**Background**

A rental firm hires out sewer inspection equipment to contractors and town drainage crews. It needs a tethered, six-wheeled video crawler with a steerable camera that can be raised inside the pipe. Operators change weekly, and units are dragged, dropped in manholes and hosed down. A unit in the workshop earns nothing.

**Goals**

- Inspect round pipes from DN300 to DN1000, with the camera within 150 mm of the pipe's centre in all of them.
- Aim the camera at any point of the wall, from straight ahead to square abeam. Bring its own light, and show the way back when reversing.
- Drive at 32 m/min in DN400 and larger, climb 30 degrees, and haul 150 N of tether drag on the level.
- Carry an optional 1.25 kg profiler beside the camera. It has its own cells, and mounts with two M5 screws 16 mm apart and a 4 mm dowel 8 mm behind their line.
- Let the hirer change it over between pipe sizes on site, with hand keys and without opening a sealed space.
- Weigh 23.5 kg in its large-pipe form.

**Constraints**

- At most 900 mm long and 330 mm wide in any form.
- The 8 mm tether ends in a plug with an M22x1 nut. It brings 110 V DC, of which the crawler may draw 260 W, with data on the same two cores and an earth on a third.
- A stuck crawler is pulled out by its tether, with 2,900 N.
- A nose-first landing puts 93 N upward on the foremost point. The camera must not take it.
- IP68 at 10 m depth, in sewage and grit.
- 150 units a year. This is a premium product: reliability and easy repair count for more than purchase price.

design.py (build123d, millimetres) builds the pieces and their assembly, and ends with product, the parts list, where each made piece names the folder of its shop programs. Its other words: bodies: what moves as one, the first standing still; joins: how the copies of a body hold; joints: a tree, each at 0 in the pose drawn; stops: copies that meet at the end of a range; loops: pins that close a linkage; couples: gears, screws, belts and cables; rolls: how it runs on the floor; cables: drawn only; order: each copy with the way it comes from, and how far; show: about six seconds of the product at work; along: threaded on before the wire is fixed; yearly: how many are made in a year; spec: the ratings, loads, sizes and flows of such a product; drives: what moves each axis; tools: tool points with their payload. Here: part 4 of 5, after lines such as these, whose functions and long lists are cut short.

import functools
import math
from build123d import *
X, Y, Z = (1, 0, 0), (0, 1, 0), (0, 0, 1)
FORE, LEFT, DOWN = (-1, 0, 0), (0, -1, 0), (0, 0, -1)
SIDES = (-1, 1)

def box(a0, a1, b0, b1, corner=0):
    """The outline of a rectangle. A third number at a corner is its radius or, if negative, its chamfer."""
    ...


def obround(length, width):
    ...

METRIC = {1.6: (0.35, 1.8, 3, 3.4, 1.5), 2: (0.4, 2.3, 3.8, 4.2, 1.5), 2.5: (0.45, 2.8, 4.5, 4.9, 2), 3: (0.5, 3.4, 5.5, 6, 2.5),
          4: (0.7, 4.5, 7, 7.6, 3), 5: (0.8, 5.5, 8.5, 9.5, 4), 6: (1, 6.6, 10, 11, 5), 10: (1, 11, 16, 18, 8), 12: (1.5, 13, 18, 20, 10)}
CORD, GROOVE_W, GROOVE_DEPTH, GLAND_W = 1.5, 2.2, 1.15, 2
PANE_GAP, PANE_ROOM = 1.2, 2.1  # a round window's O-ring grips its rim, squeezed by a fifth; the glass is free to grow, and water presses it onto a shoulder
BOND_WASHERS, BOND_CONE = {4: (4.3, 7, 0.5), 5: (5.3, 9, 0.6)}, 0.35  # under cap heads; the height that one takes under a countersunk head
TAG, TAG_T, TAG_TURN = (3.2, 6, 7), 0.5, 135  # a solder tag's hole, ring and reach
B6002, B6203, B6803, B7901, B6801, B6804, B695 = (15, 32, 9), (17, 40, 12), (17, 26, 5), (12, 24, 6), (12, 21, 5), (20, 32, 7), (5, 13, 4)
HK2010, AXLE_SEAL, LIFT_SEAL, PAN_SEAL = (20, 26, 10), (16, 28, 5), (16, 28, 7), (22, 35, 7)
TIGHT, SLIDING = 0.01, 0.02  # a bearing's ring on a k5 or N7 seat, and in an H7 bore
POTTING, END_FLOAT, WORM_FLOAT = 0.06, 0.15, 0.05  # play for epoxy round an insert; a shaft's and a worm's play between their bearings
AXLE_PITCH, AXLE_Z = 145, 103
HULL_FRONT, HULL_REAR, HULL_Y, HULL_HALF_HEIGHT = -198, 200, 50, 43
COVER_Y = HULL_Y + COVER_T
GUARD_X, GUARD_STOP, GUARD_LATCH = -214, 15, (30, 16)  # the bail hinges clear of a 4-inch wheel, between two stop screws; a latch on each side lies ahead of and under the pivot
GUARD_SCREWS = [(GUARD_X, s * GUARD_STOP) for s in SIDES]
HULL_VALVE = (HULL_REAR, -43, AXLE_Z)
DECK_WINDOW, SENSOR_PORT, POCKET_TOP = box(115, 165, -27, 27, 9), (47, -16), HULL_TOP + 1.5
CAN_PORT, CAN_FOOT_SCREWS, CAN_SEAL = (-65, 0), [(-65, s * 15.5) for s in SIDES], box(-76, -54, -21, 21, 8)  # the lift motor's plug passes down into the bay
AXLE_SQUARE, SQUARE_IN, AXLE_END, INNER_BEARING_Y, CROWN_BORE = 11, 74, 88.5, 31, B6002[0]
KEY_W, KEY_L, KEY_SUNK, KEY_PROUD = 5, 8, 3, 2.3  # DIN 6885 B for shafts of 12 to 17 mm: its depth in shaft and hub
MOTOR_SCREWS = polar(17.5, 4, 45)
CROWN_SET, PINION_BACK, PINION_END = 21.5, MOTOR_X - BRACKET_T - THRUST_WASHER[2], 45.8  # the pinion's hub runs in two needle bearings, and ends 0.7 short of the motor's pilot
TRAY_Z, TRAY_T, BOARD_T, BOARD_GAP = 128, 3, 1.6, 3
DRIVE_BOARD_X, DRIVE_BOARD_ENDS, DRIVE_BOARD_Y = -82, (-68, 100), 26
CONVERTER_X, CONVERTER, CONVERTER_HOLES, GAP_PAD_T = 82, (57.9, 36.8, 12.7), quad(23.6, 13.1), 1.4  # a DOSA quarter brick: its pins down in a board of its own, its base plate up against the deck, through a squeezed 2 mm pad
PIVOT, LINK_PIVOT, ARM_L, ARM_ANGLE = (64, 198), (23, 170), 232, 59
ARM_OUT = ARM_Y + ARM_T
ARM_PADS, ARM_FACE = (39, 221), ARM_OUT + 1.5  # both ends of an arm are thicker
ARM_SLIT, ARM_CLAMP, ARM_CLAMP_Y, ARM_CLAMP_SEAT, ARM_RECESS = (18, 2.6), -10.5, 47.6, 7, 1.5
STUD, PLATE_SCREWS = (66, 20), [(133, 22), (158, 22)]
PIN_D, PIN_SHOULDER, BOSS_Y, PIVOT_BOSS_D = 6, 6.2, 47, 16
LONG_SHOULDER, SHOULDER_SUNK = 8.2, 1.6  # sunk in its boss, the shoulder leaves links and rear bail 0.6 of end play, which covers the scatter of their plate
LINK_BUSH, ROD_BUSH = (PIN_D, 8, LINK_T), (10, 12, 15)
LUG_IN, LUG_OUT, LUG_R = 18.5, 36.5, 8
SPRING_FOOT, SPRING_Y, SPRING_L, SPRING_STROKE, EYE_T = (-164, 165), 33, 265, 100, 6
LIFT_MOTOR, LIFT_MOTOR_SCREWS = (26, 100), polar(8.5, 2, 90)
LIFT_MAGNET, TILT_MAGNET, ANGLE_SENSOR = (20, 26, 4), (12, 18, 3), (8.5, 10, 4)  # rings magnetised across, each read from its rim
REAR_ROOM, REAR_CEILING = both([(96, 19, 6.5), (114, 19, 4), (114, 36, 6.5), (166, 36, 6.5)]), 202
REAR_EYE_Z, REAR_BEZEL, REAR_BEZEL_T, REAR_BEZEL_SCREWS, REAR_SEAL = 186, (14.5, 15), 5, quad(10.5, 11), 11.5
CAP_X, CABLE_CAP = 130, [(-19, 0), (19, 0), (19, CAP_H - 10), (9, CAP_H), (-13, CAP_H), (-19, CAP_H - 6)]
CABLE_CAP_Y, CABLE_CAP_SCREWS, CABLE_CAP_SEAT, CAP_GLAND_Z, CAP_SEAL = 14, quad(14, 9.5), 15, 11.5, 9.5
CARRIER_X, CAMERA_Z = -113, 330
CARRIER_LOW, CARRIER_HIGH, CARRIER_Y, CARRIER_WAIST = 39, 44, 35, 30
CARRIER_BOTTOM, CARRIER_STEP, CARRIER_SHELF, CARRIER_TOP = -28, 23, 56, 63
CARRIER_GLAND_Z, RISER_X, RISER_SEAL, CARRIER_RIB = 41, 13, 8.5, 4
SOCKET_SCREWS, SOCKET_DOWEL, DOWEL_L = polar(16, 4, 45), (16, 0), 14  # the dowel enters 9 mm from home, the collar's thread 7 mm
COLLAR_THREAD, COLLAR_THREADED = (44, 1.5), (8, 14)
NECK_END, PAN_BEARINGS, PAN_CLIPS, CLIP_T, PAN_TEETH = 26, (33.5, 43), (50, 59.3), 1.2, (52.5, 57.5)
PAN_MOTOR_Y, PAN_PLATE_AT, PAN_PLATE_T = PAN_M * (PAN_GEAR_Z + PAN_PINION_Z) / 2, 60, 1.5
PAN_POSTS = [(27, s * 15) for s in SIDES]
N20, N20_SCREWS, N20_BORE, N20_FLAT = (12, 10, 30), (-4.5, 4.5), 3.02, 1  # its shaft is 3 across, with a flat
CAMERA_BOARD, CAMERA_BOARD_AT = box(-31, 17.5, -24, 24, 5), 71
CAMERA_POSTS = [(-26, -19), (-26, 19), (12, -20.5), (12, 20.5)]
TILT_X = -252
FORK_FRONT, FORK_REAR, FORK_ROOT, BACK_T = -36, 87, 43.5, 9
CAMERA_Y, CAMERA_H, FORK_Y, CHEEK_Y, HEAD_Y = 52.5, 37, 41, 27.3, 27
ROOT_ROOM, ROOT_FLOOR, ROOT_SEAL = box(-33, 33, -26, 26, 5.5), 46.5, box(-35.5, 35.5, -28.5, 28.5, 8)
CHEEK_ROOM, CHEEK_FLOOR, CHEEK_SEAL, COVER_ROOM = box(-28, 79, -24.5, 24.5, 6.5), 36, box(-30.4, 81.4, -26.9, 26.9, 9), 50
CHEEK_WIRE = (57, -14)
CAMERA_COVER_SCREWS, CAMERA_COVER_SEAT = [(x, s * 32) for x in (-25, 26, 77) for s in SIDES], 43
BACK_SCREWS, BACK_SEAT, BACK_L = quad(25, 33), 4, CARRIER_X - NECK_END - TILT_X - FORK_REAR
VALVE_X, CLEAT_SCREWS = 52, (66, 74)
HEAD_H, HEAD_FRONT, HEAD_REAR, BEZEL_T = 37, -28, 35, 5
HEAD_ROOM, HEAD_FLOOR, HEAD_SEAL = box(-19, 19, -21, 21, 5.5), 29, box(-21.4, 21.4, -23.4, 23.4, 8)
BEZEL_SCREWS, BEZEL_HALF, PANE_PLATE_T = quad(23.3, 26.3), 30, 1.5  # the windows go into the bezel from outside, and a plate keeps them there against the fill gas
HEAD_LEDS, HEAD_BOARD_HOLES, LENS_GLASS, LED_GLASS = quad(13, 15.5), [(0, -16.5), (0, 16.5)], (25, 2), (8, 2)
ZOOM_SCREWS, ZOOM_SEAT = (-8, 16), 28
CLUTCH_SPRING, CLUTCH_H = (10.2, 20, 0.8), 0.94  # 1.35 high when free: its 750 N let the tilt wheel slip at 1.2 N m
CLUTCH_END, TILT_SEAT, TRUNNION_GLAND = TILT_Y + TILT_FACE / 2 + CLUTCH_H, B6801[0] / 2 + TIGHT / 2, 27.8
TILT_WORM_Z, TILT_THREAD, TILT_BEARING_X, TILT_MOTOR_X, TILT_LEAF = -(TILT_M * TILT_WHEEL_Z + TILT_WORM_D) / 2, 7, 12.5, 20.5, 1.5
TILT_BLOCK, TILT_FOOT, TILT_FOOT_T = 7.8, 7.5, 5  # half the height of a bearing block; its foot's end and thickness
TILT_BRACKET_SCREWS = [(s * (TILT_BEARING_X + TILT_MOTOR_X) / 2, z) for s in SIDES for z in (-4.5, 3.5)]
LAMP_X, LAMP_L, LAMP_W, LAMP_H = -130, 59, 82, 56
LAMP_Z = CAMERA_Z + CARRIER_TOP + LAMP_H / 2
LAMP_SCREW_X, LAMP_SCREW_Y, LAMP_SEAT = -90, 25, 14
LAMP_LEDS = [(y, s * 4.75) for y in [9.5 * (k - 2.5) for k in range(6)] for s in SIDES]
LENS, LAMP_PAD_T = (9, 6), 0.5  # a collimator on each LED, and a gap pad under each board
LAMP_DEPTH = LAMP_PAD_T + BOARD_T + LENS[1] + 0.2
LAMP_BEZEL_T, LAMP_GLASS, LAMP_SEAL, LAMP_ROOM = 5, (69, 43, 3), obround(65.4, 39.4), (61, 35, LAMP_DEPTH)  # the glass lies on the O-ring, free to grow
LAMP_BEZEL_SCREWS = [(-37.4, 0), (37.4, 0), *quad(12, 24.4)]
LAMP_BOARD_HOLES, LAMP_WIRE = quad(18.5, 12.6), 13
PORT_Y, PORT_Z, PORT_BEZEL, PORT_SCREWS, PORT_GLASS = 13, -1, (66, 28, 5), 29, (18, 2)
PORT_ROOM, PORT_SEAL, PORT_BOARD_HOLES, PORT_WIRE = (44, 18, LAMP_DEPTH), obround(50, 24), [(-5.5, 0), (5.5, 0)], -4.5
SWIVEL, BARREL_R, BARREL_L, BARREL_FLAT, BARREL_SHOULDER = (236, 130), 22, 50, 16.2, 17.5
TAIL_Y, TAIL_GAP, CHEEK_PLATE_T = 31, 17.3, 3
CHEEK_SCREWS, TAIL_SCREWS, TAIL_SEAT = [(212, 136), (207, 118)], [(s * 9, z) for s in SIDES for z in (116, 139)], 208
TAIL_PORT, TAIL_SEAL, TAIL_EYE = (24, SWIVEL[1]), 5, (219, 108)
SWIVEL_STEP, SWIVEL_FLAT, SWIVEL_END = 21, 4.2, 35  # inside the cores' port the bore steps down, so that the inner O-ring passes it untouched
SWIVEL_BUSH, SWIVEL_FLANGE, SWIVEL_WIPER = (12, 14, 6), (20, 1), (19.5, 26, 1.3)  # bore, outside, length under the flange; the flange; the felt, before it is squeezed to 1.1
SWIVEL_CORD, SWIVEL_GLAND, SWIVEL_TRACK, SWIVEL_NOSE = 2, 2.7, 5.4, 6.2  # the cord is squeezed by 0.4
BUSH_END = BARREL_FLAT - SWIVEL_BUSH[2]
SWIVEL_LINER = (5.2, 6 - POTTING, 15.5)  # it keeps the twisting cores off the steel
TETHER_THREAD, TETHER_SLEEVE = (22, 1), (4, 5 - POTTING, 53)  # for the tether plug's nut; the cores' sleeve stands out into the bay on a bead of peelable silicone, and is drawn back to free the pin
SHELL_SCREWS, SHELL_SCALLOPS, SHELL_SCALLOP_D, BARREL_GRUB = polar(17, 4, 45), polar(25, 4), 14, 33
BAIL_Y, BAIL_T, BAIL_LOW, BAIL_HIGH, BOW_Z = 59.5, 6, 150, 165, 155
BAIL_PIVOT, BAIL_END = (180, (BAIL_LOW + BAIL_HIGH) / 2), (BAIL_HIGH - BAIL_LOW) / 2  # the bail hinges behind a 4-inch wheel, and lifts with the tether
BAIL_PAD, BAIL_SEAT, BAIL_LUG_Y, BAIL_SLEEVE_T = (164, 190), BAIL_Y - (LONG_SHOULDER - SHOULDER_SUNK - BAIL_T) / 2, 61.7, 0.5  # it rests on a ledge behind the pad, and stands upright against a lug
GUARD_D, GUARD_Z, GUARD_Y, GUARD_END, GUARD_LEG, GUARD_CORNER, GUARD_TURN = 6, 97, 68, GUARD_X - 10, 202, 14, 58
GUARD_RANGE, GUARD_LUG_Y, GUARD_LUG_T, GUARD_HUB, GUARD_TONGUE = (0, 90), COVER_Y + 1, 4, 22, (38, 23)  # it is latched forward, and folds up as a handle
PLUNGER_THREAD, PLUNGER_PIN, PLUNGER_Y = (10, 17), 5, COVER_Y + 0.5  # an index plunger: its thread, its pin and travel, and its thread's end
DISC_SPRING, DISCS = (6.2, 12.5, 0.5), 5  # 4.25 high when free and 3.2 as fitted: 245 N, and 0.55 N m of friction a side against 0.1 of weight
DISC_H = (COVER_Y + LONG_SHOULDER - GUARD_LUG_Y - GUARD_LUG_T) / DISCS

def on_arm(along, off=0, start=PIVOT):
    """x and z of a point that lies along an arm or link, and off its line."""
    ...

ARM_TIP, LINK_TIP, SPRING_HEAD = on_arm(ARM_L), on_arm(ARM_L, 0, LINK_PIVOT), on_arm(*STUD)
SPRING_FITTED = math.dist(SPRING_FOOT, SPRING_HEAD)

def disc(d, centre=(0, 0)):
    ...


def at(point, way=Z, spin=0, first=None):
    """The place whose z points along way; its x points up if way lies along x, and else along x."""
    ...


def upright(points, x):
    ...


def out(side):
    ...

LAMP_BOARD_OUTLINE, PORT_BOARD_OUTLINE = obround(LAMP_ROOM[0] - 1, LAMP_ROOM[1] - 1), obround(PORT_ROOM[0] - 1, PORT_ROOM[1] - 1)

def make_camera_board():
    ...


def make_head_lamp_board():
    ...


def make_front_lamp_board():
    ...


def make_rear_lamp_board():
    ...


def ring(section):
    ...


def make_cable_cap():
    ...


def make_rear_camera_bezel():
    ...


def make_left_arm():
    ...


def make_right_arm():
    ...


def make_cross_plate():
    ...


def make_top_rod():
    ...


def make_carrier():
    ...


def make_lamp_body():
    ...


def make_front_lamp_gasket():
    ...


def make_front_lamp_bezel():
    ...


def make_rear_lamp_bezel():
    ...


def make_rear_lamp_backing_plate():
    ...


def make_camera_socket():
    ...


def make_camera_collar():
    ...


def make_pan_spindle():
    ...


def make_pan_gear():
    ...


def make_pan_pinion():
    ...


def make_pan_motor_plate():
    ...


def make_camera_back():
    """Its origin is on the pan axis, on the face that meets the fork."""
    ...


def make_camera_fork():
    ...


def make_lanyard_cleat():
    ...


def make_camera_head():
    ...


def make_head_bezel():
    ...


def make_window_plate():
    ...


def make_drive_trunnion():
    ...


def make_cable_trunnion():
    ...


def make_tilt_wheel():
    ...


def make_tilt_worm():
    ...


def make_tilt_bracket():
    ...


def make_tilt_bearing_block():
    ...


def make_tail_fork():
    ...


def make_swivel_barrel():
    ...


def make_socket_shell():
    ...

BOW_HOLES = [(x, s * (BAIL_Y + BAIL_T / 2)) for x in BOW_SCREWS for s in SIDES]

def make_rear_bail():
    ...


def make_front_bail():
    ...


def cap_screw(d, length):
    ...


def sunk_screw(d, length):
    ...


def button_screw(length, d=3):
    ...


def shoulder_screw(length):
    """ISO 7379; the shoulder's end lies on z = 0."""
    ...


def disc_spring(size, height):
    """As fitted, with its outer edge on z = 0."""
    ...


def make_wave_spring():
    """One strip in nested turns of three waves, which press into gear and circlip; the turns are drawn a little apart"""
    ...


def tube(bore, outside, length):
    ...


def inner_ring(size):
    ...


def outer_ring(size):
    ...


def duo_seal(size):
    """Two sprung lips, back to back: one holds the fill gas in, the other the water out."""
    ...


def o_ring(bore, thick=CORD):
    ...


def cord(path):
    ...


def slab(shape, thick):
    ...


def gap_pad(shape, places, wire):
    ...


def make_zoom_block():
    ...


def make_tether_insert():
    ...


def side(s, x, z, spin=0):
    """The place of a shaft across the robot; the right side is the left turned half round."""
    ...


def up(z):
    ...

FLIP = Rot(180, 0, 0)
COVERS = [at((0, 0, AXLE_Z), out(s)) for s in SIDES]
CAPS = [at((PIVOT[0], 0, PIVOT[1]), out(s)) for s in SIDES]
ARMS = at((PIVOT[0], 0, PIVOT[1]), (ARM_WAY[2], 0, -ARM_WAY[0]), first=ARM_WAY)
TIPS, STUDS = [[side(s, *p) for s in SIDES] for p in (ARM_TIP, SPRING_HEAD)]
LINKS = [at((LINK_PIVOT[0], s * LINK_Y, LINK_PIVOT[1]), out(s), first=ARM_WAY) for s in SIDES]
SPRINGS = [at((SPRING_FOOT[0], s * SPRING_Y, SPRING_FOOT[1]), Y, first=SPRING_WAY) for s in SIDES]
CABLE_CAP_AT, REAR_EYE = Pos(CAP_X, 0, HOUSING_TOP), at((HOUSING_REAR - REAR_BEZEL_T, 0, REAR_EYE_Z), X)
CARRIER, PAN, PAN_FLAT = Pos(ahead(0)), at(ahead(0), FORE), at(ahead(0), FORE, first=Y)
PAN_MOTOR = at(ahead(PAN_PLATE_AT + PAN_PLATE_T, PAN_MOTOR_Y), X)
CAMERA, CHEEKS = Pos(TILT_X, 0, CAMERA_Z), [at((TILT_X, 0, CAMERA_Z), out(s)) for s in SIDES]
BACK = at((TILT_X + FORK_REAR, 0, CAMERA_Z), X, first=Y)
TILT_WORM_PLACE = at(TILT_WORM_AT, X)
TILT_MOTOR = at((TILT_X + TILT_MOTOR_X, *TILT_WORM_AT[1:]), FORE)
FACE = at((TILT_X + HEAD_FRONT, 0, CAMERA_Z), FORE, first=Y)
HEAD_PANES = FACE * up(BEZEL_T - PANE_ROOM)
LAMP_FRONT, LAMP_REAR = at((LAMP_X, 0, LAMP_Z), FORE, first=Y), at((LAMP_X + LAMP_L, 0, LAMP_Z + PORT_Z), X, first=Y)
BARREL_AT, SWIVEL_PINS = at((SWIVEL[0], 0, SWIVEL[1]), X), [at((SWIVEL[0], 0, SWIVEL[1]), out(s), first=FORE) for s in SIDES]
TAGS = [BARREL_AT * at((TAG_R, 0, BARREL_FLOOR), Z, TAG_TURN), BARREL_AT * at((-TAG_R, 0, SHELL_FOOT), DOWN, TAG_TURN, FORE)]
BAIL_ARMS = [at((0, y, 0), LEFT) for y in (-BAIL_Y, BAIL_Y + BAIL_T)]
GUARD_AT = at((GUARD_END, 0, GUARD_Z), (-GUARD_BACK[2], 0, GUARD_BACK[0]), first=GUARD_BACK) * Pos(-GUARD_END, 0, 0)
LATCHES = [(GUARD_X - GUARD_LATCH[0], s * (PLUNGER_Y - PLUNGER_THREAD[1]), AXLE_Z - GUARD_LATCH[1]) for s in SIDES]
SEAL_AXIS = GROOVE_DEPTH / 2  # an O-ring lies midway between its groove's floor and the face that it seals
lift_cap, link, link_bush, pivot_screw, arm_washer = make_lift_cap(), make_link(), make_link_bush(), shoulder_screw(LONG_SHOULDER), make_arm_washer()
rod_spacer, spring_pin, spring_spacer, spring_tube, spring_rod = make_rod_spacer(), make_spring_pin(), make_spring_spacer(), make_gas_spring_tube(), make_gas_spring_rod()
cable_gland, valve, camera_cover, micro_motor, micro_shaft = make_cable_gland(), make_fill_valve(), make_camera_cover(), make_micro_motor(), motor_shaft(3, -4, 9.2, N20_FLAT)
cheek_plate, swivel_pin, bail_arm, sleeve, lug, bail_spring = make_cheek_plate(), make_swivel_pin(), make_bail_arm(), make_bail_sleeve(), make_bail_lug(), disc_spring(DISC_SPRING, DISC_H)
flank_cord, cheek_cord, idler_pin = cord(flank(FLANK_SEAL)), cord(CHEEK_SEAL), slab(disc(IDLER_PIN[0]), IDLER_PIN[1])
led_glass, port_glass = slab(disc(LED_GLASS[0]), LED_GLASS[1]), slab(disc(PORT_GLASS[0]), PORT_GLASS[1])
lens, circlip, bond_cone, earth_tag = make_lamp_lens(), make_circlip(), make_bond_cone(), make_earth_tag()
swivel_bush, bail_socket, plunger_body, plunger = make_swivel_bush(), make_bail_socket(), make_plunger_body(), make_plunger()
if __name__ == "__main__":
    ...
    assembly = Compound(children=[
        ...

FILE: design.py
        *[at((*p, POCKET_TOP), DOWN) * sunk_screw(4, 12) for p in CAN_FOOT_SCREWS],  # Motor cover foot screw
        REAR_EYE * ring([(0, -24), (8, -24), (8, -2), (9.45, -2), (9.45, 0), (5, 0), (3, -1.5), (0, -1.5)]),  # Rear camera-1
        REAR_EYE * up(-SEAL_AXIS) * o_ring(2 * REAR_SEAL - CORD),  # Rear camera O-ring-1
        REAR_EYE * make_rear_camera_bezel(),  # Rear camera bezel-1
        REAR_EYE * port_glass,  # Rear camera glass-1
        REAR_EYE * up(PANE_ROOM / 2) * o_ring(PORT_GLASS[0] - 0.5),  # Rear camera glass O-ring-1
        *[REAR_EYE * Pos(z, y, REAR_BEZEL_T - 2.6) * cap_screw(2.5, 8) for y, z in REAR_BEZEL_SCREWS],  # Rear camera screw
        Pos(128, -22, REAR_CEILING - 12) * slab(box(-8, 28, -10, 10, 4), 12),  # Desiccant-1
        CABLE_CAP_AT * make_cable_cap(),  # Cable cap-1
        CABLE_CAP_AT * up(SEAL_AXIS) * o_ring(2 * CAP_SEAL - CORD),  # Cable cap O-ring-1
        *[CABLE_CAP_AT * Pos(*p, CABLE_CAP_SEAT) * cap_screw(3, 20) for p in CABLE_CAP_SCREWS],  # Cable cap screw
        CABLE_CAP_AT * at((CABLE_CAP[0][0], 0, CAP_GLAND_Z), FORE) * cable_gland,  # Cable gland-1
        CARRIER * at((CARRIER_HIGH, 0, CARRIER_GLAND_Z), X) * cable_gland,  # Cable gland-2

        ARMS * make_left_arm(),  # Left arm-1
        ARMS * make_right_arm(),  # Right arm-1
        *[c * up(ARM_FACE - ARM_RECESS) * arm_washer for c in CAPS],  # Arm washer
        *[c * up(ARM_FACE - ARM_RECESS + 3.6) * sunk_screw(6, 16) for c in CAPS],  # Arm screw
        *[ARMS * Pos(ARM_CLAMP, -s * ARM_CLAMP_Y, ARM_CLAMP_SEAT) * cap_screw(3, 16) for s in SIDES],  # Arm clamp screw
        ARMS * make_cross_plate(),  # Cross plate-1
        *[side(s, *on_arm(*p)) * up(ARM_OUT) * sunk_screw(3, 16) for s in SIDES for p in PLATE_SCREWS],  # Cross plate screw
        TIPS[1] * make_top_rod(),  # Top rod-1
        *[t * rod_spacer for t in TIPS],  # Rod spacer
        *[t * up(ARM_FACE) * tube(5.3, 15, 1.2) for t in TIPS],  # Rod washer
        *[t * up(ARM_FACE + 1.2) * cap_screw(5, 16) for t in TIPS],  # Rod screw
        *[t * up(LUG_OUT - ROD_BUSH[2]) * tube(ROD_BUSH[0] + 0.02, *ROD_BUSH[1:]) for t in TIPS],  # Rod bush
        *[p * link for p in LINKS],  # Link
        *[p * Pos(x, 0, 0) * link_bush for p in LINKS for x in (0, ARM_L)],  # Link bush
        *[side(s, *p) * up(BOSS_Y - SHOULDER_SUNK) * pivot_screw for s in SIDES for p in (LINK_PIVOT, LINK_TIP)],  # Link screw
        *[p * spring_tube for p in SPRINGS],  # Gas spring tube
        *[p * Pos(SPRING_FITTED - SPRING_L, 0, 0) * spring_rod for p in SPRINGS],  # Gas spring rod
        *[side(s, *SPRING_FOOT) * up(SPRING_Y - PIN_SHOULDER / 2) * shoulder_screw(PIN_SHOULDER) for s in SIDES],  # Spring foot screw
        *[p * spring_pin for p in STUDS],  # Spring pin
        *[p * spring_spacer for p in STUDS],  # Spring spacer
        *[p * up(ARM_OUT) * sunk_screw(3, 12) for p in STUDS],  # Spring pin screw

        CARRIER * make_carrier(),  # Carrier-1
        CARRIER * Pos(RISER_X, 0, CARRIER_TOP - SEAL_AXIS) * o_ring(2 * RISER_SEAL - CORD),  # Riser O-ring-1
        Pos(LAMP_X, 0, LAMP_Z) * make_lamp_body(),  # Lamp body-1
        *[Pos(LAMP_SCREW_X, s * LAMP_SCREW_Y, LAMP_Z + LAMP_SEAT) * cap_screw(5, 50) for s in SIDES],  # Lamp screw
        LAMP_FRONT * up(-LAMP_DEPTH) * gap_pad(LAMP_BOARD_OUTLINE, LAMP_BOARD_HOLES, (0, LAMP_WIRE)),  # Front board pad-1
        LAMP_FRONT * up(LAMP_PAD_T - LAMP_DEPTH) * make_front_lamp_board(),  # Front lamp board-1
        *[LAMP_FRONT * Pos(*p, LAMP_PAD_T + BOARD_T - LAMP_DEPTH) * lens for p in LAMP_LEDS],  # Front lamp lens
        *[LAMP_FRONT * Pos(*p, LAMP_PAD_T + BOARD_T - LAMP_DEPTH) * cap_screw(2, 5) for p in LAMP_BOARD_HOLES],  # Front lamp board screw
        LAMP_FRONT * up(-SEAL_AXIS) * cord(LAMP_SEAL),  # Front lamp O-ring-1
        LAMP_FRONT * make_front_lamp_bezel(),  # Front lamp bezel-1
        LAMP_FRONT * slab(obround(*LAMP_GLASS[:2]), LAMP_GLASS[2]),  # Front lamp glass-1
        LAMP_FRONT * up(LAMP_GLASS[2]) * make_front_lamp_gasket(),  # Front lamp gasket-1
        *[LAMP_FRONT * Pos(*p, LAMP_BEZEL_T) * cap_screw(2.5, 10) for p in LAMP_BEZEL_SCREWS],  # Front lamp screw
        LAMP_REAR * up(-LAMP_DEPTH) * gap_pad(PORT_BOARD_OUTLINE, PORT_BOARD_HOLES, (0, PORT_WIRE)),  # Rear board pad-1
        LAMP_REAR * up(LAMP_PAD_T - LAMP_DEPTH) * make_rear_lamp_board(),  # Rear lamp board-1
        *[LAMP_REAR * Pos(s * PORT_Y, 0, LAMP_PAD_T + BOARD_T - LAMP_DEPTH) * lens for s in SIDES],  # Rear lamp lens
        *[LAMP_REAR * Pos(*p, LAMP_PAD_T + BOARD_T - LAMP_DEPTH) * cap_screw(2, 5) for p in PORT_BOARD_HOLES],  # Rear lamp board screw
        LAMP_REAR * up(-SEAL_AXIS) * cord(PORT_SEAL),  # Rear lamp O-ring-1
        LAMP_REAR * make_rear_lamp_bezel(),  # Rear lamp bezel-1
        *[LAMP_REAR * Pos(s * PORT_Y, 0, 0) * port_glass for s in SIDES],  # Rear lamp glass
        *[LAMP_REAR * Pos(s * PORT_Y, 0, PANE_ROOM / 2) * o_ring(PORT_GLASS[0] - 0.5) for s in SIDES],  # Rear lamp glass O-ring
        LAMP_REAR * up(-PANE_PLATE_T) * make_rear_lamp_backing_plate(),  # Rear lamp backing plate-1
        *[LAMP_REAR * Pos(s * PORT_SCREWS, 0, PORT_BEZEL[2] - 2.6) * cap_screw(2.5, 8) for s in SIDES],  # Rear lamp screw
        PAN * make_camera_socket(),  # Camera socket-1
        PAN * up(-3) * o_ring(21.5),  # Camera socket O-ring-1
        *[PAN * Pos(*p, 11) * cap_screw(3, 16) for p in SOCKET_SCREWS],  # Camera socket screw
        PAN * Pos(*SOCKET_DOWEL, 20 - DOWEL_L) * slab(disc(3 + TIGHT), DOWEL_L),  # Camera dowel-1
        PAN * up(-5) * slab(disc(16 - POTTING), 10),  # Camera socket insert-1
        PAN * up(5.2) * slab(disc(14 - POTTING), 9.8),  # Camera plug insert-1
        PAN * make_camera_collar(),  # Camera collar-1
        PAN * make_pan_spindle(),  # Pan spindle-1
        PAN * up(10) * o_ring(17.5),  # Spindle O-ring-1
        PAN * up(NECK_END + 0.2) * duo_seal(PAN_SEAL),  # Pan seal-1
        *[PAN * up(z) * inner_ring(B6804) for z in PAN_BEARINGS],  # Pan bearing inner
        *[PAN * up(z) * outer_ring(B6804) for z in PAN_BEARINGS],  # Pan bearing outer
        *[PAN * up(z) * circlip for z in PAN_CLIPS],  # Pan circlip
        PAN * make_pan_gear(),  # Pan gear-1
        PAN * up(PAN_TEETH[1]) * make_wave_spring(),  # Pan clutch spring-1
        PAN * ring([(0, 42), (6.25 - POTTING / 2, 42), (6.25 - POTTING / 2, 62), (2.55, 62), (2.55, 60), (4.05, 60), (4.05, 55.95), (0, 55.95)]),  # Slip ring-1
        PAN * ring([(0, 56), (4, 56), (4, 59.95), (2.5, 59.95), (2.5, 65), (0, 65)]),  # Slip ring rotor-1
        BACK * make_camera_back(),  # Camera back-1
        *[BACK * Pos(*p, BACK_T - BACK_SEAT) * cap_screw(3, 10) for p in BACK_SCREWS],  # Camera back screw
        BACK * up(-SEAL_AXIS) * cord(ROOT_SEAL),  # Camera back O-ring-1
        *[PAN_FLAT * Pos(*p, PAN_PLATE_AT - 8) * tube(2.7, 5, 8) for p in PAN_POSTS],  # Pan motor spacer
        PAN_FLAT * up(PAN_PLATE_AT) * make_pan_motor_plate(),  # Pan motor plate-1
        *[PAN_FLAT * Pos(*p, PAN_PLATE_AT + PAN_PLATE_T) * cap_screw(2.5, 14) for p in PAN_POSTS],  # Pan plate screw
        PAN_MOTOR * micro_motor,  # Pan motor-1
        PAN_MOTOR * micro_shaft,  # Pan motor shaft-1
        *[m * Pos(x, 0, PAN_PLATE_T) * cap_screw(1.6, 4) for m in (PAN_MOTOR, TILT_MOTOR) for x in N20_SCREWS],  # Micro motor screw

        PAN_FLAT * Pos(PAN_MOTOR_Y, 0, 0) * make_pan_pinion(),  # Pan pinion-1
        *[PAN_FLAT * Pos(*p, CAMERA_BOARD_AT - 19) * tube(2.7, 5, 19) for p in CAMERA_POSTS],  # Camera board spacer
        PAN_FLAT * up(CAMERA_BOARD_AT) * make_camera_board(),  # Camera board-1
        *[PAN_FLAT * Pos(*p, CAMERA_BOARD_AT + BOARD_T) * cap_screw(2.5, 25) for p in CAMERA_POSTS],  # Camera board screw
        CAMERA * make_camera_fork(),  # Camera fork-1
        *[c * camera_cover for c in CHEEKS],  # Camera cover
        *[c * up(FORK_Y - SEAL_AXIS) * cheek_cord for c in CHEEKS],  # Camera cover O-ring
        *[c * Pos(*p, CAMERA_COVER_SEAT) * cap_screw(2.5, 8) for c in CHEEKS for p in CAMERA_COVER_SCREWS],  # Camera cover screw
        CAMERA * Pos(VALVE_X, 0, CAMERA_H) * valve,  # Fill valve-1
        CAMERA * up(CAMERA_H) * make_lanyard_cleat(),  # Lanyard cleat-1
        *[CAMERA * Pos(x, 0, CAMERA_H + 5) * button_screw(10) for x in CLEAT_SCREWS],  # Cleat screw
        *[c * up(CHEEK_FLOOR - B6801[2]) * inner_ring(B6801) for c in CHEEKS],  # Tilt bearing inner
        *[c * up(CHEEK_FLOOR - B6801[2]) * outer_ring(B6801) for c in CHEEKS],  # Tilt bearing outer
        CHEEKS[0] * make_drive_trunnion(),  # Drive trunnion-1
        CHEEKS[1] * make_cable_trunnion(),  # Cable trunnion-1
        *[c * up(TRUNNION_GLAND + GLAND_W / 2) * o_ring(9.5) for c in CHEEKS],  # Trunnion O-ring
        CHEEKS[0] * make_tilt_wheel(),  # Tilt wheel-1
        CHEEKS[0] * up(CLUTCH_END - CLUTCH_H) * disc_spring(CLUTCH_SPRING, CLUTCH_H),  # Tilt clutch spring-1
        CHEEKS[0] * up(CLUTCH_END) * tube(4.3, 12, 1),  # Tilt clutch washer-1
        CHEEKS[0] * up(CLUTCH_END + 1) * button_screw(8, 4),  # Tilt clutch screw-1
        CHEEKS[1] * up(CHEEK_FLOOR + 0.5) * tube(TILT_MAGNET[0] + POTTING, *TILT_MAGNET[1:]),  # Tilt magnet-1
        CHEEKS[1] * Pos(TILT_MAGNET[1] / 2 + 1, 0, CHEEK_FLOOR) * slab(box(0, ANGLE_SENSOR[0], -ANGLE_SENSOR[1] / 2, ANGLE_SENSOR[1] / 2, 0.5), ANGLE_SENSOR[2]),  # Tilt angle sensor-1
        CHEEKS[0] * make_tilt_bracket(),  # Tilt bracket-1
        CHEEKS[0] * make_tilt_bearing_block(),  # Tilt bearing block-1
        *[CHEEKS[0] * Pos(*p, CHEEK_FLOOR + TILT_FOOT_T) * cap_screw(2.5, 10) for p in TILT_BRACKET_SCREWS],  # Tilt bracket screw
        TILT_MOTOR * micro_motor,  # Tilt motor-1
        TILT_MOTOR * micro_shaft,  # Tilt motor shaft-1
        TILT_WORM_PLACE * make_tilt_worm(),  # Tilt worm-1
        *[TILT_WORM_PLACE * up(z) * inner_ring(B695) for z in (-TILT_BEARING_X - B695[2], TILT_BEARING_X)],  # Tilt worm bearing inner
        *[TILT_WORM_PLACE * up(z) * outer_ring(B695) for z in (-TILT_BEARING_X - B695[2], TILT_BEARING_X)],  # Tilt worm bearing outer
        CAMERA * make_camera_head(),  # Camera head-1
        CAMERA * make_zoom_block(),  # Zoom block-1
        *[CAMERA * at((x, 0, -ZOOM_SEAT), DOWN) * tube(3.1, 6.4, 1) for x in ZOOM_SCREWS],  # Small bonded seal
        *[CAMERA * at((x, 0, -ZOOM_SEAT - 1), DOWN) * cap_screw(2.5, 12) for x in ZOOM_SCREWS],  # Zoom block screw
        FACE * up(-SEAL_AXIS) * cord(HEAD_SEAL),  # Head O-ring-1
        FACE * make_head_bezel(),  # Head bezel-1
        HEAD_PANES * slab(disc(LENS_GLASS[0]), LENS_GLASS[1]),  # Lens glass-1
        HEAD_PANES * up(PANE_ROOM / 2) * o_ring(LENS_GLASS[0] - 0.5),  # Lens O-ring-1
        *[HEAD_PANES * Pos(*p) * led_glass for p in HEAD_LEDS],  # Head lamp glass
        *[HEAD_PANES * Pos(*p, PANE_ROOM / 2) * o_ring(LED_GLASS[0] - 0.5) for p in HEAD_LEDS],  # Head lamp O-ring
        FACE * up(BEZEL_T) * make_window_plate(),  # Window plate-1
        FACE * up(-BOARD_T) * make_head_lamp_board(),  # Head lamp board-1
        *[FACE * Pos(*p, -BOARD_T) * FLIP * cap_screw(2, 4) for p in HEAD_BOARD_HOLES],  # Head lamp board screw
        *[FACE * Pos(*p, BEZEL_T + PANE_PLATE_T) * cap_screw(2.5, 12) for p in BEZEL_SCREWS],  # Head bezel screw

        Location() * make_tail_fork(),  # Tail fork-1
        at((HULL_REAR + SEAL_AXIS, *TAIL_PORT), X) * o_ring(2 * TAIL_SEAL - CORD),  # Tail O-ring-1
        *[at(p, X) * cap_screw(5, 16) for p in upright(TAIL_SCREWS, TAIL_SEAT)],  # Tail screw
        *[at(p, FORE) * tube(*BOND_WASHERS[5]) for p in upright(TAIL_SCREWS, TAIL_SEAT)],  # Tail bonding washer
        at(HULL_VALVE, X) * valve,  # Fill valve-2
        BARREL_AT * make_swivel_barrel(),  # Swivel barrel-1
        BARREL_AT * make_socket_shell(),  # Socket shell-1
        BARREL_AT * up(46.5) * o_ring(23.5),  # Socket shell O-ring-1
        BARREL_AT * make_tether_insert(),  # Tether insert-1
        *[p * earth_tag for p in TAGS],  # Earth tag
        *[p * up(TAG_T) * cap_screw(3, 5) for p in TAGS],  # Earth tag screw
        *[BARREL_AT * Pos(*p, BARREL_L + 4) * cap_screw(3, 10) for p in SHELL_SCREWS],  # Socket shell screw
        *[side(s, SWIVEL[0] + BARREL_GRUB, SWIVEL[1]) * up(BARREL_R) * button_screw(5) for s in SIDES],  # Barrel screw
        *[p * swivel_pin for p in SWIVEL_PINS],  # Swivel pin
        *[p * up(BARREL_FLAT) * swivel_bush for p in SWIVEL_PINS],  # Swivel bush
        *[p * up(BARREL_FLAT) * tube(*SWIVEL_WIPER) for p in SWIVEL_PINS],  # Swivel wiper
        *[p * up(BUSH_END - SWIVEL_GLAND / 2) * o_ring(10.5, SWIVEL_CORD) for p in SWIVEL_PINS],  # Swivel O-ring
        *[p * up(19.2) * o_ring(10.5) for p in SWIVEL_PINS],  # Swivel step O-ring
        *[p * up(28.7) * o_ring(11.5) for p in SWIVEL_PINS],  # Swivel pin O-ring
        *[p * up(SWIVEL_END) * button_screw(4) for p in SWIVEL_PINS],  # Swivel pin screw
        SWIVEL_PINS[1] * up(SWIVEL_STEP - SWIVEL_LINER[2]) * tube(*SWIVEL_LINER),  # Swivel liner-1
        at((SWIVEL[0] - 3.5, *TAIL_PORT), FORE) * tube(*TETHER_SLEEVE),  # Tether sleeve-1
        *[at((0, y, 0), LEFT) * cheek_plate for y in (-TAIL_Y, TAIL_Y + CHEEK_PLATE_T)],  # Cheek plate
        *[side(s, *p) * up(TAIL_Y + CHEEK_PLATE_T) * button_screw(8) for s in SIDES for p in CHEEK_SCREWS],  # Cheek plate screw
        *[p * bail_arm for p in BAIL_ARMS],  # Bail arm
        *[p * sleeve for p in BAIL_ARMS],  # Bail sleeve
        *[side(s, *BAIL_PIVOT) * up(BAIL_SEAT - SHOULDER_SUNK) * pivot_screw for s in SIDES],  # Bail arm screw
        up(BOW_Z - BAIL_T) * make_rear_bail(),  # Rear bail-1
        *[at((*p, BOW_Z - BAIL_T), DOWN) * button_screw(12) for p in BOW_HOLES],  # Rear bail screw
        GUARD_AT * make_front_bail(),  # Front bail-1
        *[GUARD_AT * at((GUARD_END, s * GUARD_Y, 0), FORE) * bail_socket for s in SIDES],  # Bail socket
        *[at((GUARD_X, y, AXLE_Z), LEFT) * lug for y in (-GUARD_LUG_Y, GUARD_LUG_Y + GUARD_LUG_T)],  # Bail lug
        *[c * Pos(*p, COVER_Y) * cap_screw(4, 8) for c in COVERS for p in GUARD_SCREWS],  # Bail stop screw
        *[c * Pos(GUARD_X, 0, COVER_Y) * tube(6.2, 14, GUARD_LUG_Y - COVER_Y) for c in COVERS],  # Bail friction washer
        *[c * Pos(GUARD_X, 0, GUARD_LUG_Y + GUARD_LUG_T + (k + k % 2) * DISC_H) * Rot(180 * (k % 2), 0, 0) * bail_spring for c in COVERS for k in range(DISCS)],  # Bail disc spring
        *[c * Pos(GUARD_X, 0, COVER_Y) * pivot_screw for c in COVERS],  # Bail pivot screw
        *[at(p, out(s)) * tube(PLUNGER_THREAD[0] + 0.2, 16, HULL_Y - abs(p[1])) for s, p in zip(SIDES, LATCHES)],  # Bail latch spacer
        *[at(p, out(-s)) * plunger_body for s, p in zip(SIDES, LATCHES)],  # Bail latch body
        *[at(p, out(-s)) * plunger for s, p in zip(SIDES, LATCHES)],  # Bail latch plunger
    ])


# The product

def n(name, first=1, last=None):
    """Copies of a piece, by their numbers."""
    return [f"{name}-{k}" for k in range(first, (last or first) + 1)]


def share(name, each, k):
    """The k-th lot of a piece's copies, counted from 0."""
    return n(name, each * k + 1, each * (k + 1))


def one(*names, k=0):
    return [f"{name}-{k + 1}" for name in names]


def made(material, finish, *names, **more):
    return {name: {"folder": name.lower().replace(" ", "_"), "material": material, "finish": finish, **more} for name in names}


def bought(what, *names, **more):
    return {name: {"bought": what, **more} for name in names}


def stainless(what, *names):
    return bought(what, *names, material="stainless steel 304", finish="stainless steel")


def bearing(number, *names):
    return bought(f"BEARING {number}", *[f"{name} {part}" for name in names for part in ("inner", "outer")])


def nitrile(what, *names):
    return bought(what, *names, material="rubber NBR", finish="black rubber")


def glass(what, *names):
    return bought(what, *names, material="glass", finish="clear")


def thread(d, start, end, male=False, pitch=None):
    return {"male": male, "d": d, "pitch": pitch or METRIC[d][0], "from": list(start), "to": list(end)}


def tapped_in(d, places, depth):
    return [thread(d, (*p, 0), (*p, -depth)) for p in places]


def put(copies, way, travel=40):
    return {"put": copies, "from": list(way), "travel": travel}


def led(copies, *moves):
    return {"put": copies, "path": [list(m) for m in moves]}


def group(name, first, *steps):
    return {"group": name, "steps": [{"put": first}, *steps]}


def stretched(copies):
    """An O-ring or a circlip is opened over its shoulder into a groove."""
    return {"put": copies, "in_place": "opened"}


def rings(name, *numbers):
    return [f"{name} {part}-{k}" for k in numbers for part in ("inner", "outer")]


def hinge(name, on, point, axis, moves=None, **more):
    return {"name": name, "type": "hinge", "on": on, "moves": moves or name, "at": list(point), "axis": list(axis), **more}


def mid(point, y=0):
    return [point[0], y, point[1]]


def couple(follows, drive, ratio, between):
    return {"follows": follows, "drive": drive, "ratio": ratio, "between": between}


def cable(d, finish, *runs, bend=0):
    """A cable through runs of (body, corner, corner, ...), bent at each corner to a little over three diameters, or to bend."""
    places = [(run[0], Vector(p)) for run in runs for p in run[1:]]
    ways = [(b - a).normalized() for (_, a), (_, b) in zip(places, places[1:])]
    through = [(*places[0], ways[0])]
    for (body, corner), before, after in zip(places[1:], ways, ways[1:]):
        leg = (bend or 3.15 * d) * math.tan(math.radians(before.get_angle(after)) / 2)
        through += [(body, corner - before * leg, before), (body, corner + after * leg, after)]
    through.append((*places[-1], ways[-1]))
    return {"d": d, "finish": finish, "through": [[body, [round(v, 2) for v in p], [round(v, 4) for v in way]] for body, p, way in through]}


def leads(d, beside, *runs):
    """A lead and its return, side by side along one way."""
    return [cable(d, colour, *[(run[0], *[Vector(p) + Vector(beside) * s * 0.55 * d for p in run[1:]]) for run in runs]) for s, colour in zip(SIDES, (RED, DARK))]


def into(plug, run):
    """The last straight into a side-entry plug of the drive board."""
    return [(DRIVE_BOARD_X + plug[0] + x, plug[1], PLUG_Z) for x in (run, 0)]


def from_plug(plug):
    """From a plug of the camera board to the level of the cheeks' holes."""
    return [(x, plug[0], -plug[1]) for x in (CAMERA_BOARD_X, CHEEK_WIRE[0])]


def in_camera(*points):
    return [(TILT_X + x, y, CAMERA_Z + z) for x, y, z in points]


ALU, BLACK, STEEL = "aluminium 6061-T6", "#222327 anodised aluminium", "stainless steel"
DRIVE_MOTOR = "planetary gear motor 42 mm, DC 24 V 90 W, 66:1, 75 rpm, 8 N m, encoder"
LIFT_GEARMOTOR = "planetary gear motor 26 mm, DC 24 V 20 W, 231:1, 35 rpm, 2 N m, encoder"
PAN_GEARMOTOR = "micro metal gear motor N20, 12 V, 30 rpm, 0.16 N m, encoder"
TILT_GEARMOTOR = "micro metal gear motor N20, 12 V, 140 rpm, 0.06 N m, encoder"
GAS_SPRING = "gas spring with eyes 6/15, stroke 100, length 265, 50 N"
PLUNGER = "index plunger M10x1, pin 5, travel 5, with rest position"
SLIP_RING = "capsule slip ring 12.5 mm, 8 ways, 2 A"

pieces = {
    **made(ALU, BLACK, "Hull", "Side cover", "Deck", "Rear housing", "Lift motor cover", "Lift cap", "Cable cap", "Rear camera bezel", "Left arm", "Right arm", "Cross plate", "Spring spacer",
           "Carrier", "Lamp body", "Rear lamp bezel", "Camera back", "Camera fork", "Camera cover", "Camera head", "Head bezel", "Tail fork", "Cheek plate", "Swivel barrel"),
    **made(ALU, "aluminium", "Motor bracket", "Board tray", "Worm flange", "Tilt bracket", "Tilt bearing block", "Front lamp bezel"),
    **made(ALU, "#cfcac6 anodised aluminium", "Outer rim", "Inner rim", "Small rim", "Small clamp ring"),
    **made("stainless steel 420", STEEL, "Axle", "Drive axle"),
    **made("stainless steel 316", STEEL, "Long hub", "Short hub", "Hub washer", "Lift shaft", "Lift spacer", "Top rod", "Rod spacer", "Spring pin", "Arm washer",
           "Pan spindle", "Drive trunnion", "Cable trunnion", "Swivel pin", "Lanyard cleat"),
    **made("stainless steel 316", STEEL, "Socket shell", threads=[thread(TETHER_THREAD[0], (0, 0, 56.5), (0, 0, 63), True, TETHER_THREAD[1])]),
    **made("stainless steel 316", STEEL, "Camera socket", threads=[thread(COLLAR_THREAD[0], (0, 0, 4), (0, 0, 15), True, COLLAR_THREAD[1])]),
    **made("brass C360", "chrome", "Camera collar", threads=[thread(COLLAR_THREAD[0], *[(0, 0, z) for z in COLLAR_THREADED], False, COLLAR_THREAD[1])]),
    **made("stainless steel 304", STEEL, "Link", "Bail arm", "Rear bail", "Bail socket", "Bail lug", "Pan motor plate"),
    **made("alloy steel 42CrMo4", "steel", "Axle gear", "Idler gear", "Lift worm", "Tilt worm", "Pan pinion"),
    **made("phosphor bronze", "bronze", "Tilt wheel"),
    **made("brass C360", "brass", "Pan gear"),
    **made("rubber NR", "black rubber", "Large tyre", "Small tyre"),
    **made("FR4", "green plastic", "Drive board", "Line board", "Camera board"),
    **made("FR4", "white plastic", "Head lamp board", "Front lamp board", "Rear lamp board"),
    **made("silicone", "black rubber", "Front lamp gasket"),
    **made("stainless spring steel 301", STEEL, "Front bail"),
    **made("stainless steel 304", STEEL, "Window plate", "Rear lamp backing plate"),
    **made("FR4", "green plastic", "Converter board"),
    **bought(DRIVE_MOTOR, "Drive motor", material="steel", finish="grey zinc steel", grams=860, threads=tapped_in(4, MOTOR_SCREWS, 8)),
    **bought(DRIVE_MOTOR, "Drive motor shaft", material="steel C45", finish="steel", grams=22),
    **bought(LIFT_GEARMOTOR, "Lift motor", material="steel", finish="grey zinc steel", grams=240, threads=tapped_in(2.5, LIFT_MOTOR_SCREWS, 5.5)),
    **bought(LIFT_GEARMOTOR, "Lift motor shaft", material="steel C45", finish="steel", grams=6),
    **{name: entry for what, axis in ((PAN_GEARMOTOR, "Pan"), (TILT_GEARMOTOR, "Tilt")) for name, entry in {
        **bought(what, f"{axis} motor", material="steel", finish="steel", grams=12, threads=tapped_in(1.6, [(x, 0) for x in N20_SCREWS], 3.2)),
        **bought(what, f"{axis} motor shaft", material="steel C45", finish="steel", grams=0.7)}.items()},
    **bought("stock bevel gear, module 1.5, 30 teeth, bore 15 with keyway, hardened", "Crown gear", material="steel C45", finish="blackened steel",
             threads=[thread(3, (15, 0, CROWN_SET), (CROWN_BORE / 2 + KEY_PROUD, 0, CROWN_SET))]),
    **bought("stock bevel gear, module 1.5, 20 teeth, bore 10 with keyway, case-hardened, hub ground to 20 h6", "Bevel pinion", material="steel C45", finish="blackened steel"),
    **bought("stock worm wheel, throated, centrifugally cast CuSn12, module 1.6, 25 teeth, for a right-handed worm of 20, bore 22", "Lift wheel", material="phosphor bronze", finish="bronze"),
    **bought("tolerance ring 20 x 22 x 13, slips at 35 N m", "Lift clutch ring", material="stainless spring steel 301", finish=STEEL, grams=4),
    **bought("hardened dowel pin ISO 8734 8 x 35", "Lift stop pin", material="bearing steel 100Cr6", finish="steel"),
    **bought("drawn cup needle bearing HK2010, 20 x 26 x 10", "Pinion bearing", material="bearing steel 100Cr6", finish="steel", grams=12),
    **bought("thrust washer 20 x 36 x 1.5, steel-backed bronze with PTFE", "Pinion thrust washer", material="sintered bronze", finish="bronze"),
    **bought("angular contact ball bearing 7901 A5, 12 x 24 x 6", *[f"{name} {part}" for name in ("Worm bearing", "Worm tail bearing") for part in ("inner", "outer")], material="bearing steel 100Cr6", finish="steel"),
    **bought("ferrite ring magnet 20 x 26 x 4, magnetised across", "Lift magnet", material="ferrite", finish="black plastic", grams=4),
    **bought("ferrite ring magnet 12 x 18 x 3, magnetised across", "Tilt magnet", material="ferrite", finish="black plastic", grams=2),
    **bought("absolute Hall angle sensor, off-axis, potted, 3.3 V analogue, 20 long", "Lift angle sensor", material="PA12", finish="black plastic", grams=2),
    **bought("absolute Hall angle sensor, off-axis, potted, 3.3 V analogue, flat", "Tilt angle sensor", material="PA12", finish="black plastic", grams=1),
    **bought(PLUNGER, "Bail latch body", material="stainless steel 304", finish=STEEL, grams=10, threads=[thread(PLUNGER_THREAD[0], (0, 0, -1), (0, 0, -PLUNGER_THREAD[1]), True)]),
    **bought(PLUNGER, "Bail latch plunger", material="PA6", finish="black plastic", grams=10),
    **bought(GAS_SPRING, "Gas spring tube", material="mild steel S235", finish="black paint", grams=70),
    **bought(GAS_SPRING, "Gas spring rod", material="steel C45", finish="chrome", grams=36),
    **bought(SLIP_RING, "Slip ring", material="PC", finish="black plastic", grams=9),
    **bought(SLIP_RING, "Slip ring rotor", material="PC", finish="black plastic", grams=1),
    **bought("DC-DC converter, quarter brick, 43 to 160 V in, 24 V 12.5 A out, 300 W, fused, with current limit", "Power converter", material="aluminium", finish="black plastic", grams=70,
             threads=[thread(3, (*p, 0), (*p, CONVERTER[2])) for p in CONVERTER_HOLES]),
    **bought("power-line modem module with line transformer, 3-port Ethernet switch and 3.3 V serial server, 12 V 3 W", "Modem", material="aluminium", finish="aluminium", grams=25),
    **bought("thick-film power resistor 10 ohm 140 W, TO-247, insulated, 0.9 K/W, to 175 C", "Braking resistor", material="PBT-GF30 V0", finish="black plastic", grams=6),
    **bought("ring terminal M4, toothed, for 0.5 to 1.5 mm2", "Earth terminal", material="copper", finish="zinc steel"),
    **bought("solder tag M3, toothed, for 1 mm2", "Earth tag", material="phosphor bronze", finish="zinc steel"),
    **stainless("serrated safety washer 4.3 x 7 x 0.5", "Deck bonding washer", "Housing bonding washer"), **stainless("serrated safety washer 5.3 x 9 x 0.6", "Tail bonding washer"),
    **stainless("serrated countersunk washer DIN 6798 V 4.3", "Cover bonding washer"),
    **bought("silicone gap pad 2 mm, 3 W/m K, cut to size", "Converter pad", material="silicone rubber", finish="grey rubber"),
    **bought("silicone gap pad 0.5 mm, 3 W/m K, cut to size", "Front board pad", "Rear board pad", material="silicone rubber", finish="grey rubber"),
    **bought("collimator lens 9 x 6 for a 3535 LED, 40 degrees", "Front lamp lens", "Rear lamp lens", material="PC", finish="clear"),
    **bought("zoom block camera 1080p, 10x optical, 9 to 15 V 3 W", "Zoom block", material="PC", finish="black plastic", grams=85, threads=[thread(2.5, (x, 0, -21), (x, 0, -14.5)) for x in ZOOM_SCREWS]),
    **bought("bullet camera module 16 mm, 1080p, 12 V 1.5 W", "Rear camera", material="aluminium", finish="black plastic", grams=12),
    **bought("circular connector insert, 4 pins, 10 A, potted", "Tether insert", material="PBT-GF30 V0", finish="black plastic", grams=6),
    **bought("circular connector insert, 8 sockets, keyed", "Camera socket insert", material="PBT-GF30 V0", finish="black plastic", grams=4),
    **bought("circular connector insert, 8 pins, keyed", "Camera plug insert", material="PBT-GF30 V0", finish="black plastic", grams=3),
    **bought("plated brass cable fitting M12 x 1.5, 17 across flats, grips and seals a 6.5 mm cable, IP68", "Cable gland", material="brass", finish="chrome", threads=[thread(12, (0, 0, 0), (0, 0, -7), True)]),
    **bought("gas fill valve M6 with O-ring and sealing cap", "Fill valve", material="brass", finish="chrome", threads=[thread(6, (0, 0, 0), (0, 0, -7), True)]),
    **bought("silica gel sachet 8 g", "Desiccant", material="fabric", finish="white plastic", grams=8),
    **bought("heat-shrink sleeve 19 mm, adhesive-lined", "Bail sleeve", material="rubber CR", finish="black rubber"),
    **bought("parallel key DIN 6885 B 5 x 5 x 8", "Gear key", "Crown key", material="steel C45", finish="steel"),
    **bought("hardened dowel pin ISO 8734 10 x 24", "Idler pin", material="bearing steel 100Cr6", finish="steel"),
    **bought("sintered bronze bush 10 x 14 x 10", "Idler bush", material="sintered bronze", finish="bronze"),
    **bought("polymer flanged bush 6 x 8 x 6, flange 12 x 1", "Link bush", material="acetal (POM)", finish="grey plastic"),
    **bought("polymer sleeve bush 10 x 12 x 15", "Rod bush", material="acetal (POM)", finish="grey plastic"),
    **bought("polymer flanged bush 12 x 14 x 7, flange 20 x 1, for use under water", "Swivel bush", material="acetal (POM)", finish="grey plastic"),
    **bought("polyester felt washer 19.5 x 26 x 1.3, greased", "Swivel wiper", material="felt", finish="black felt"),
    **bought("shoulder screw ISO 7379 6 x 6, M5", "Spring foot screw", material="stainless steel 304", finish=STEEL, threads=[thread(5, (0, 0, 0), (0, 0, -9.5), True)]),
    **bought("shoulder screw ISO 7379 6 x 8, M5", "Link screw", "Bail arm screw", "Bail pivot screw", material="stainless steel 304", finish=STEEL, threads=[thread(5, (0, 0, 0), (0, 0, -9.5), True)]),
    **bought("shoulder screw ISO 7379 6 x 16, M5", "Bracket screw", material="stainless steel 304", finish=STEEL, threads=[thread(5, (0, 0, 0), (0, 0, -9.5), True)]),
    **bought("disc spring DIN 2093 B, 12.5 x 6.2 x 0.5, stainless", "Bail disc spring", material="stainless spring steel 301", finish=STEEL, flexible=True),
    **bought("disc spring DIN 2093 B, 20 x 10.2 x 0.8", "Tilt clutch spring", material="spring steel", finish="blackened steel", flexible=True),
    **bought("nested wave spring 20.4 x 26, 3 turns of 0.45, 3.0 free, 400 N at 1.8", "Pan clutch spring", material="spring steel", finish="blackened steel", flexible=True),
    **bought("fabric laminate washer 6.2 x 14 x 1", "Bail friction washer", material="phenolic laminate", finish="brown plastic"),
    **bought("polyamide tube 4 x 5", "Tether sleeve", material="PA12", finish="white plastic"), **bought("polyamide tube 5.2 x 6", "Swivel liner", material="PA12", finish="white plastic"),
    **bought("external circlip DIN 471 20 x 1.2", "Pan circlip", material="spring steel", finish="blackened steel", flexible=True),
    **bought("aluminium spacer 3.2 x 6 x 3", "Board spacer", material=ALU, finish="aluminium"),
    **bought("aluminium spacer 2.7 x 5 x 8", "Pan motor spacer", material=ALU, finish="aluminium"),
    **bought("aluminium spacer 2.7 x 5 x 19", "Camera board spacer", material=ALU, finish="aluminium"),
    **stainless("spacer sleeve 5.3 x 13 x 4", "Sling collar"), **stainless("spacer washer 5.3 x 15 x 3", "Axle washer"), **stainless("large washer ISO 7093 M5", "Rod washer"),
    **stainless("ISO2338 3x14", "Camera dowel"), **stainless("large washer ISO 7093 M4", "Tilt clutch washer"), **stainless("spacer sleeve 10.2 x 16 x 8.5", "Bail latch spacer"),
    **bearing(6002, "Axle bearing"), **bearing(6203, "Wheel bearing"), **bearing(6803, "Lift bearing"), **bearing(6804, "Pan bearing"), **bearing(6801, "Tilt bearing"), **bearing(695, "Tilt worm bearing"),
    **nitrile("rotary shaft seal 16 x 28 x 5, type A, nbr, stainless spring", "Axle seal"),  # back to back, with grease between: the outer lip faces the water, the inner one the fill gas of 0.4 bar
    **nitrile("rotary shaft seal 16 x 28 x 7, two sprung lips back to back, nbr", "Lift seal"), **nitrile("rotary shaft seal 22 x 35 x 7, two sprung lips back to back, nbr", "Pan seal"),
    **nitrile("O-ring of 1.5 mm NBR cord, spliced", "Side cover O-ring", "Deck O-ring", "Housing O-ring", "Motor cover O-ring", "Front lamp O-ring", "Rear lamp O-ring", "Camera back O-ring", "Camera cover O-ring", "Head O-ring"),
    **{name: entry for bore, names in (
        (28.5, ["Lift cap O-ring"]), (26.5, ["Flange O-ring"]), (2 * REAR_SEAL - CORD, ["Rear camera O-ring"]), (2 * CAP_SEAL - CORD, ["Cable cap O-ring"]), (2 * RISER_SEAL - CORD, ["Riser O-ring"]),
        (21.5, ["Camera socket O-ring"]), (17.5, ["Spindle O-ring"]), (9.5, ["Trunnion O-ring"]), (2 * TAIL_SEAL - CORD, ["Tail O-ring"]), (23.5, ["Socket shell O-ring"]),
        (10.5, ["Swivel step O-ring"]), (11.5, ["Swivel pin O-ring"]), (LENS_GLASS[0] - 0.5, ["Lens O-ring"]), (LED_GLASS[0] - 0.5, ["Head lamp O-ring"]),
        (PORT_GLASS[0] - 0.5, ["Rear lamp glass O-ring", "Rear camera glass O-ring"])) for name, entry in nitrile(f"ORING {bore:g}x{CORD}", *names).items()},
    **nitrile(f"ORING 10.5x{SWIVEL_CORD}", "Swivel O-ring"),
    **glass("window glass 25 x 2", "Lens glass"), **glass("window glass 8 x 2", "Head lamp glass"),
    **glass("window glass 18 x 2", "Rear lamp glass", "Rear camera glass"), **glass("obround window glass 69 x 43 x 3, toughened", "Front lamp glass"),
    **stainless("ISO4762 M1.6x4", "Micro motor screw"), **stainless("ISO4762 M2x5", "Front lamp board screw", "Rear lamp board screw"), **stainless("ISO4762 M2x4", "Head lamp board screw"),
    **stainless("ISO4762 M2.5x8", "Lift motor screw", "Rear camera screw", "Rear lamp screw"), **bought("ISO4762 M2.5x8", "Camera cover screw", material="stainless steel 304", finish="blackened steel"),
    **stainless("ISO4762 M2.5x10", "Lift cap screw", "Front lamp screw", "Tilt bracket screw"), **stainless("ISO4762 M2.5x12", "Zoom block screw", "Head bezel screw"), **stainless("bonded seal M2.5, 3.1 x 6.4 x 1, nitrile", "Small bonded seal"),
    **stainless("ISO4762 M2.5x14", "Pan plate screw"),
    **stainless("ISO4762 M2.5x25", "Camera board screw"),
    **stainless("ISO4762 M3x5", "Earth tag screw"), **stainless("ISO4762 M3x8", "Board screw", "Module screw"),
    **stainless("ISO4762 M3x10", "Camera back screw", "Socket shell screw", "Braking resistor screw"), **stainless("ISO4762 M3x12", "Converter screw"),
    **stainless("ISO4762 M3x16", "Arm clamp screw", "Camera socket screw"), **stainless("ISO4762 M3x20", "Cable cap screw"),
    **stainless("ISO4762 M4x6", "Earth screw"), **stainless("ISO4762 M4x12", "Deck screw"), **stainless("ISO4762 M4x14", "Housing screw"), **stainless("ISO4762 M4x8", "Bail stop screw"),
    **stainless("ISO4762 M4x30", "Motor cover screw"), **stainless("ISO4762 M4x25", "Drive motor screw"), **stainless("bonded seal M6, 6.7 x 11 x 1, nitrile", "Bonded seal"),
    **stainless("ISO4762 M5x10", "Rim screw"), **stainless("ISO4762 M5x12", "Sling screw", "Hub screw"),
    **stainless("ISO4762 M5x16", "Axle screw", "Rod screw", "Tail screw"), **stainless("ISO4762 M5x50", "Lamp screw"),
    **stainless("ISO10642 M3x8", "Tray screw"), **stainless("ISO10642 M3x12", "Small hub screw", "Spring pin screw"), **stainless("ISO10642 M3x16", "Cross plate screw"),
    **stainless("ISO10642 M3x20", "Small rim screw"), **stainless("ISO10642 M4x12", "Motor cover foot screw"), **stainless("ISO10642 M4x16", "Side cover screw"), **stainless("ISO10642 M6x16", "Arm screw"),
    **stainless("ISO7380 M3x5", "Barrel screw"), **stainless("ISO7380 M3x8", "Cheek plate screw"), **stainless("ISO7380 M3x10", "Cleat screw"), **stainless("ISO7380 M3x12", "Rear bail screw"),
    **stainless("ISO7380 M3x4", "Swivel pin screw"), **stainless("ISO7380 M4x8", "Tilt clutch screw"), **bought("ISO7380 M3x5", "Blanking screw", material="stainless steel 304", finish="blackened steel"),
    **stainless("ISO4026 M3x5", "Crown set screw"), **stainless("ISO4026 M4x5", "Worm set screw"),
}

# Bushes, shaft seals and dowels are sold oversize for their bores, and are drawn at their nominal size
# Every screw but the axle, hub and lamp screws goes in with medium thread locker; those come off in the field, and get a removable grade.
HANDS, TRUNNIONS = ("left", "right"), one("Drive trunnion", "Cable trunnion")
bodies, joins, joints, couples, loops = {"frame": ["Hull-1"]}, [], [], [], []
gearing, motors, wheels = [], [], []
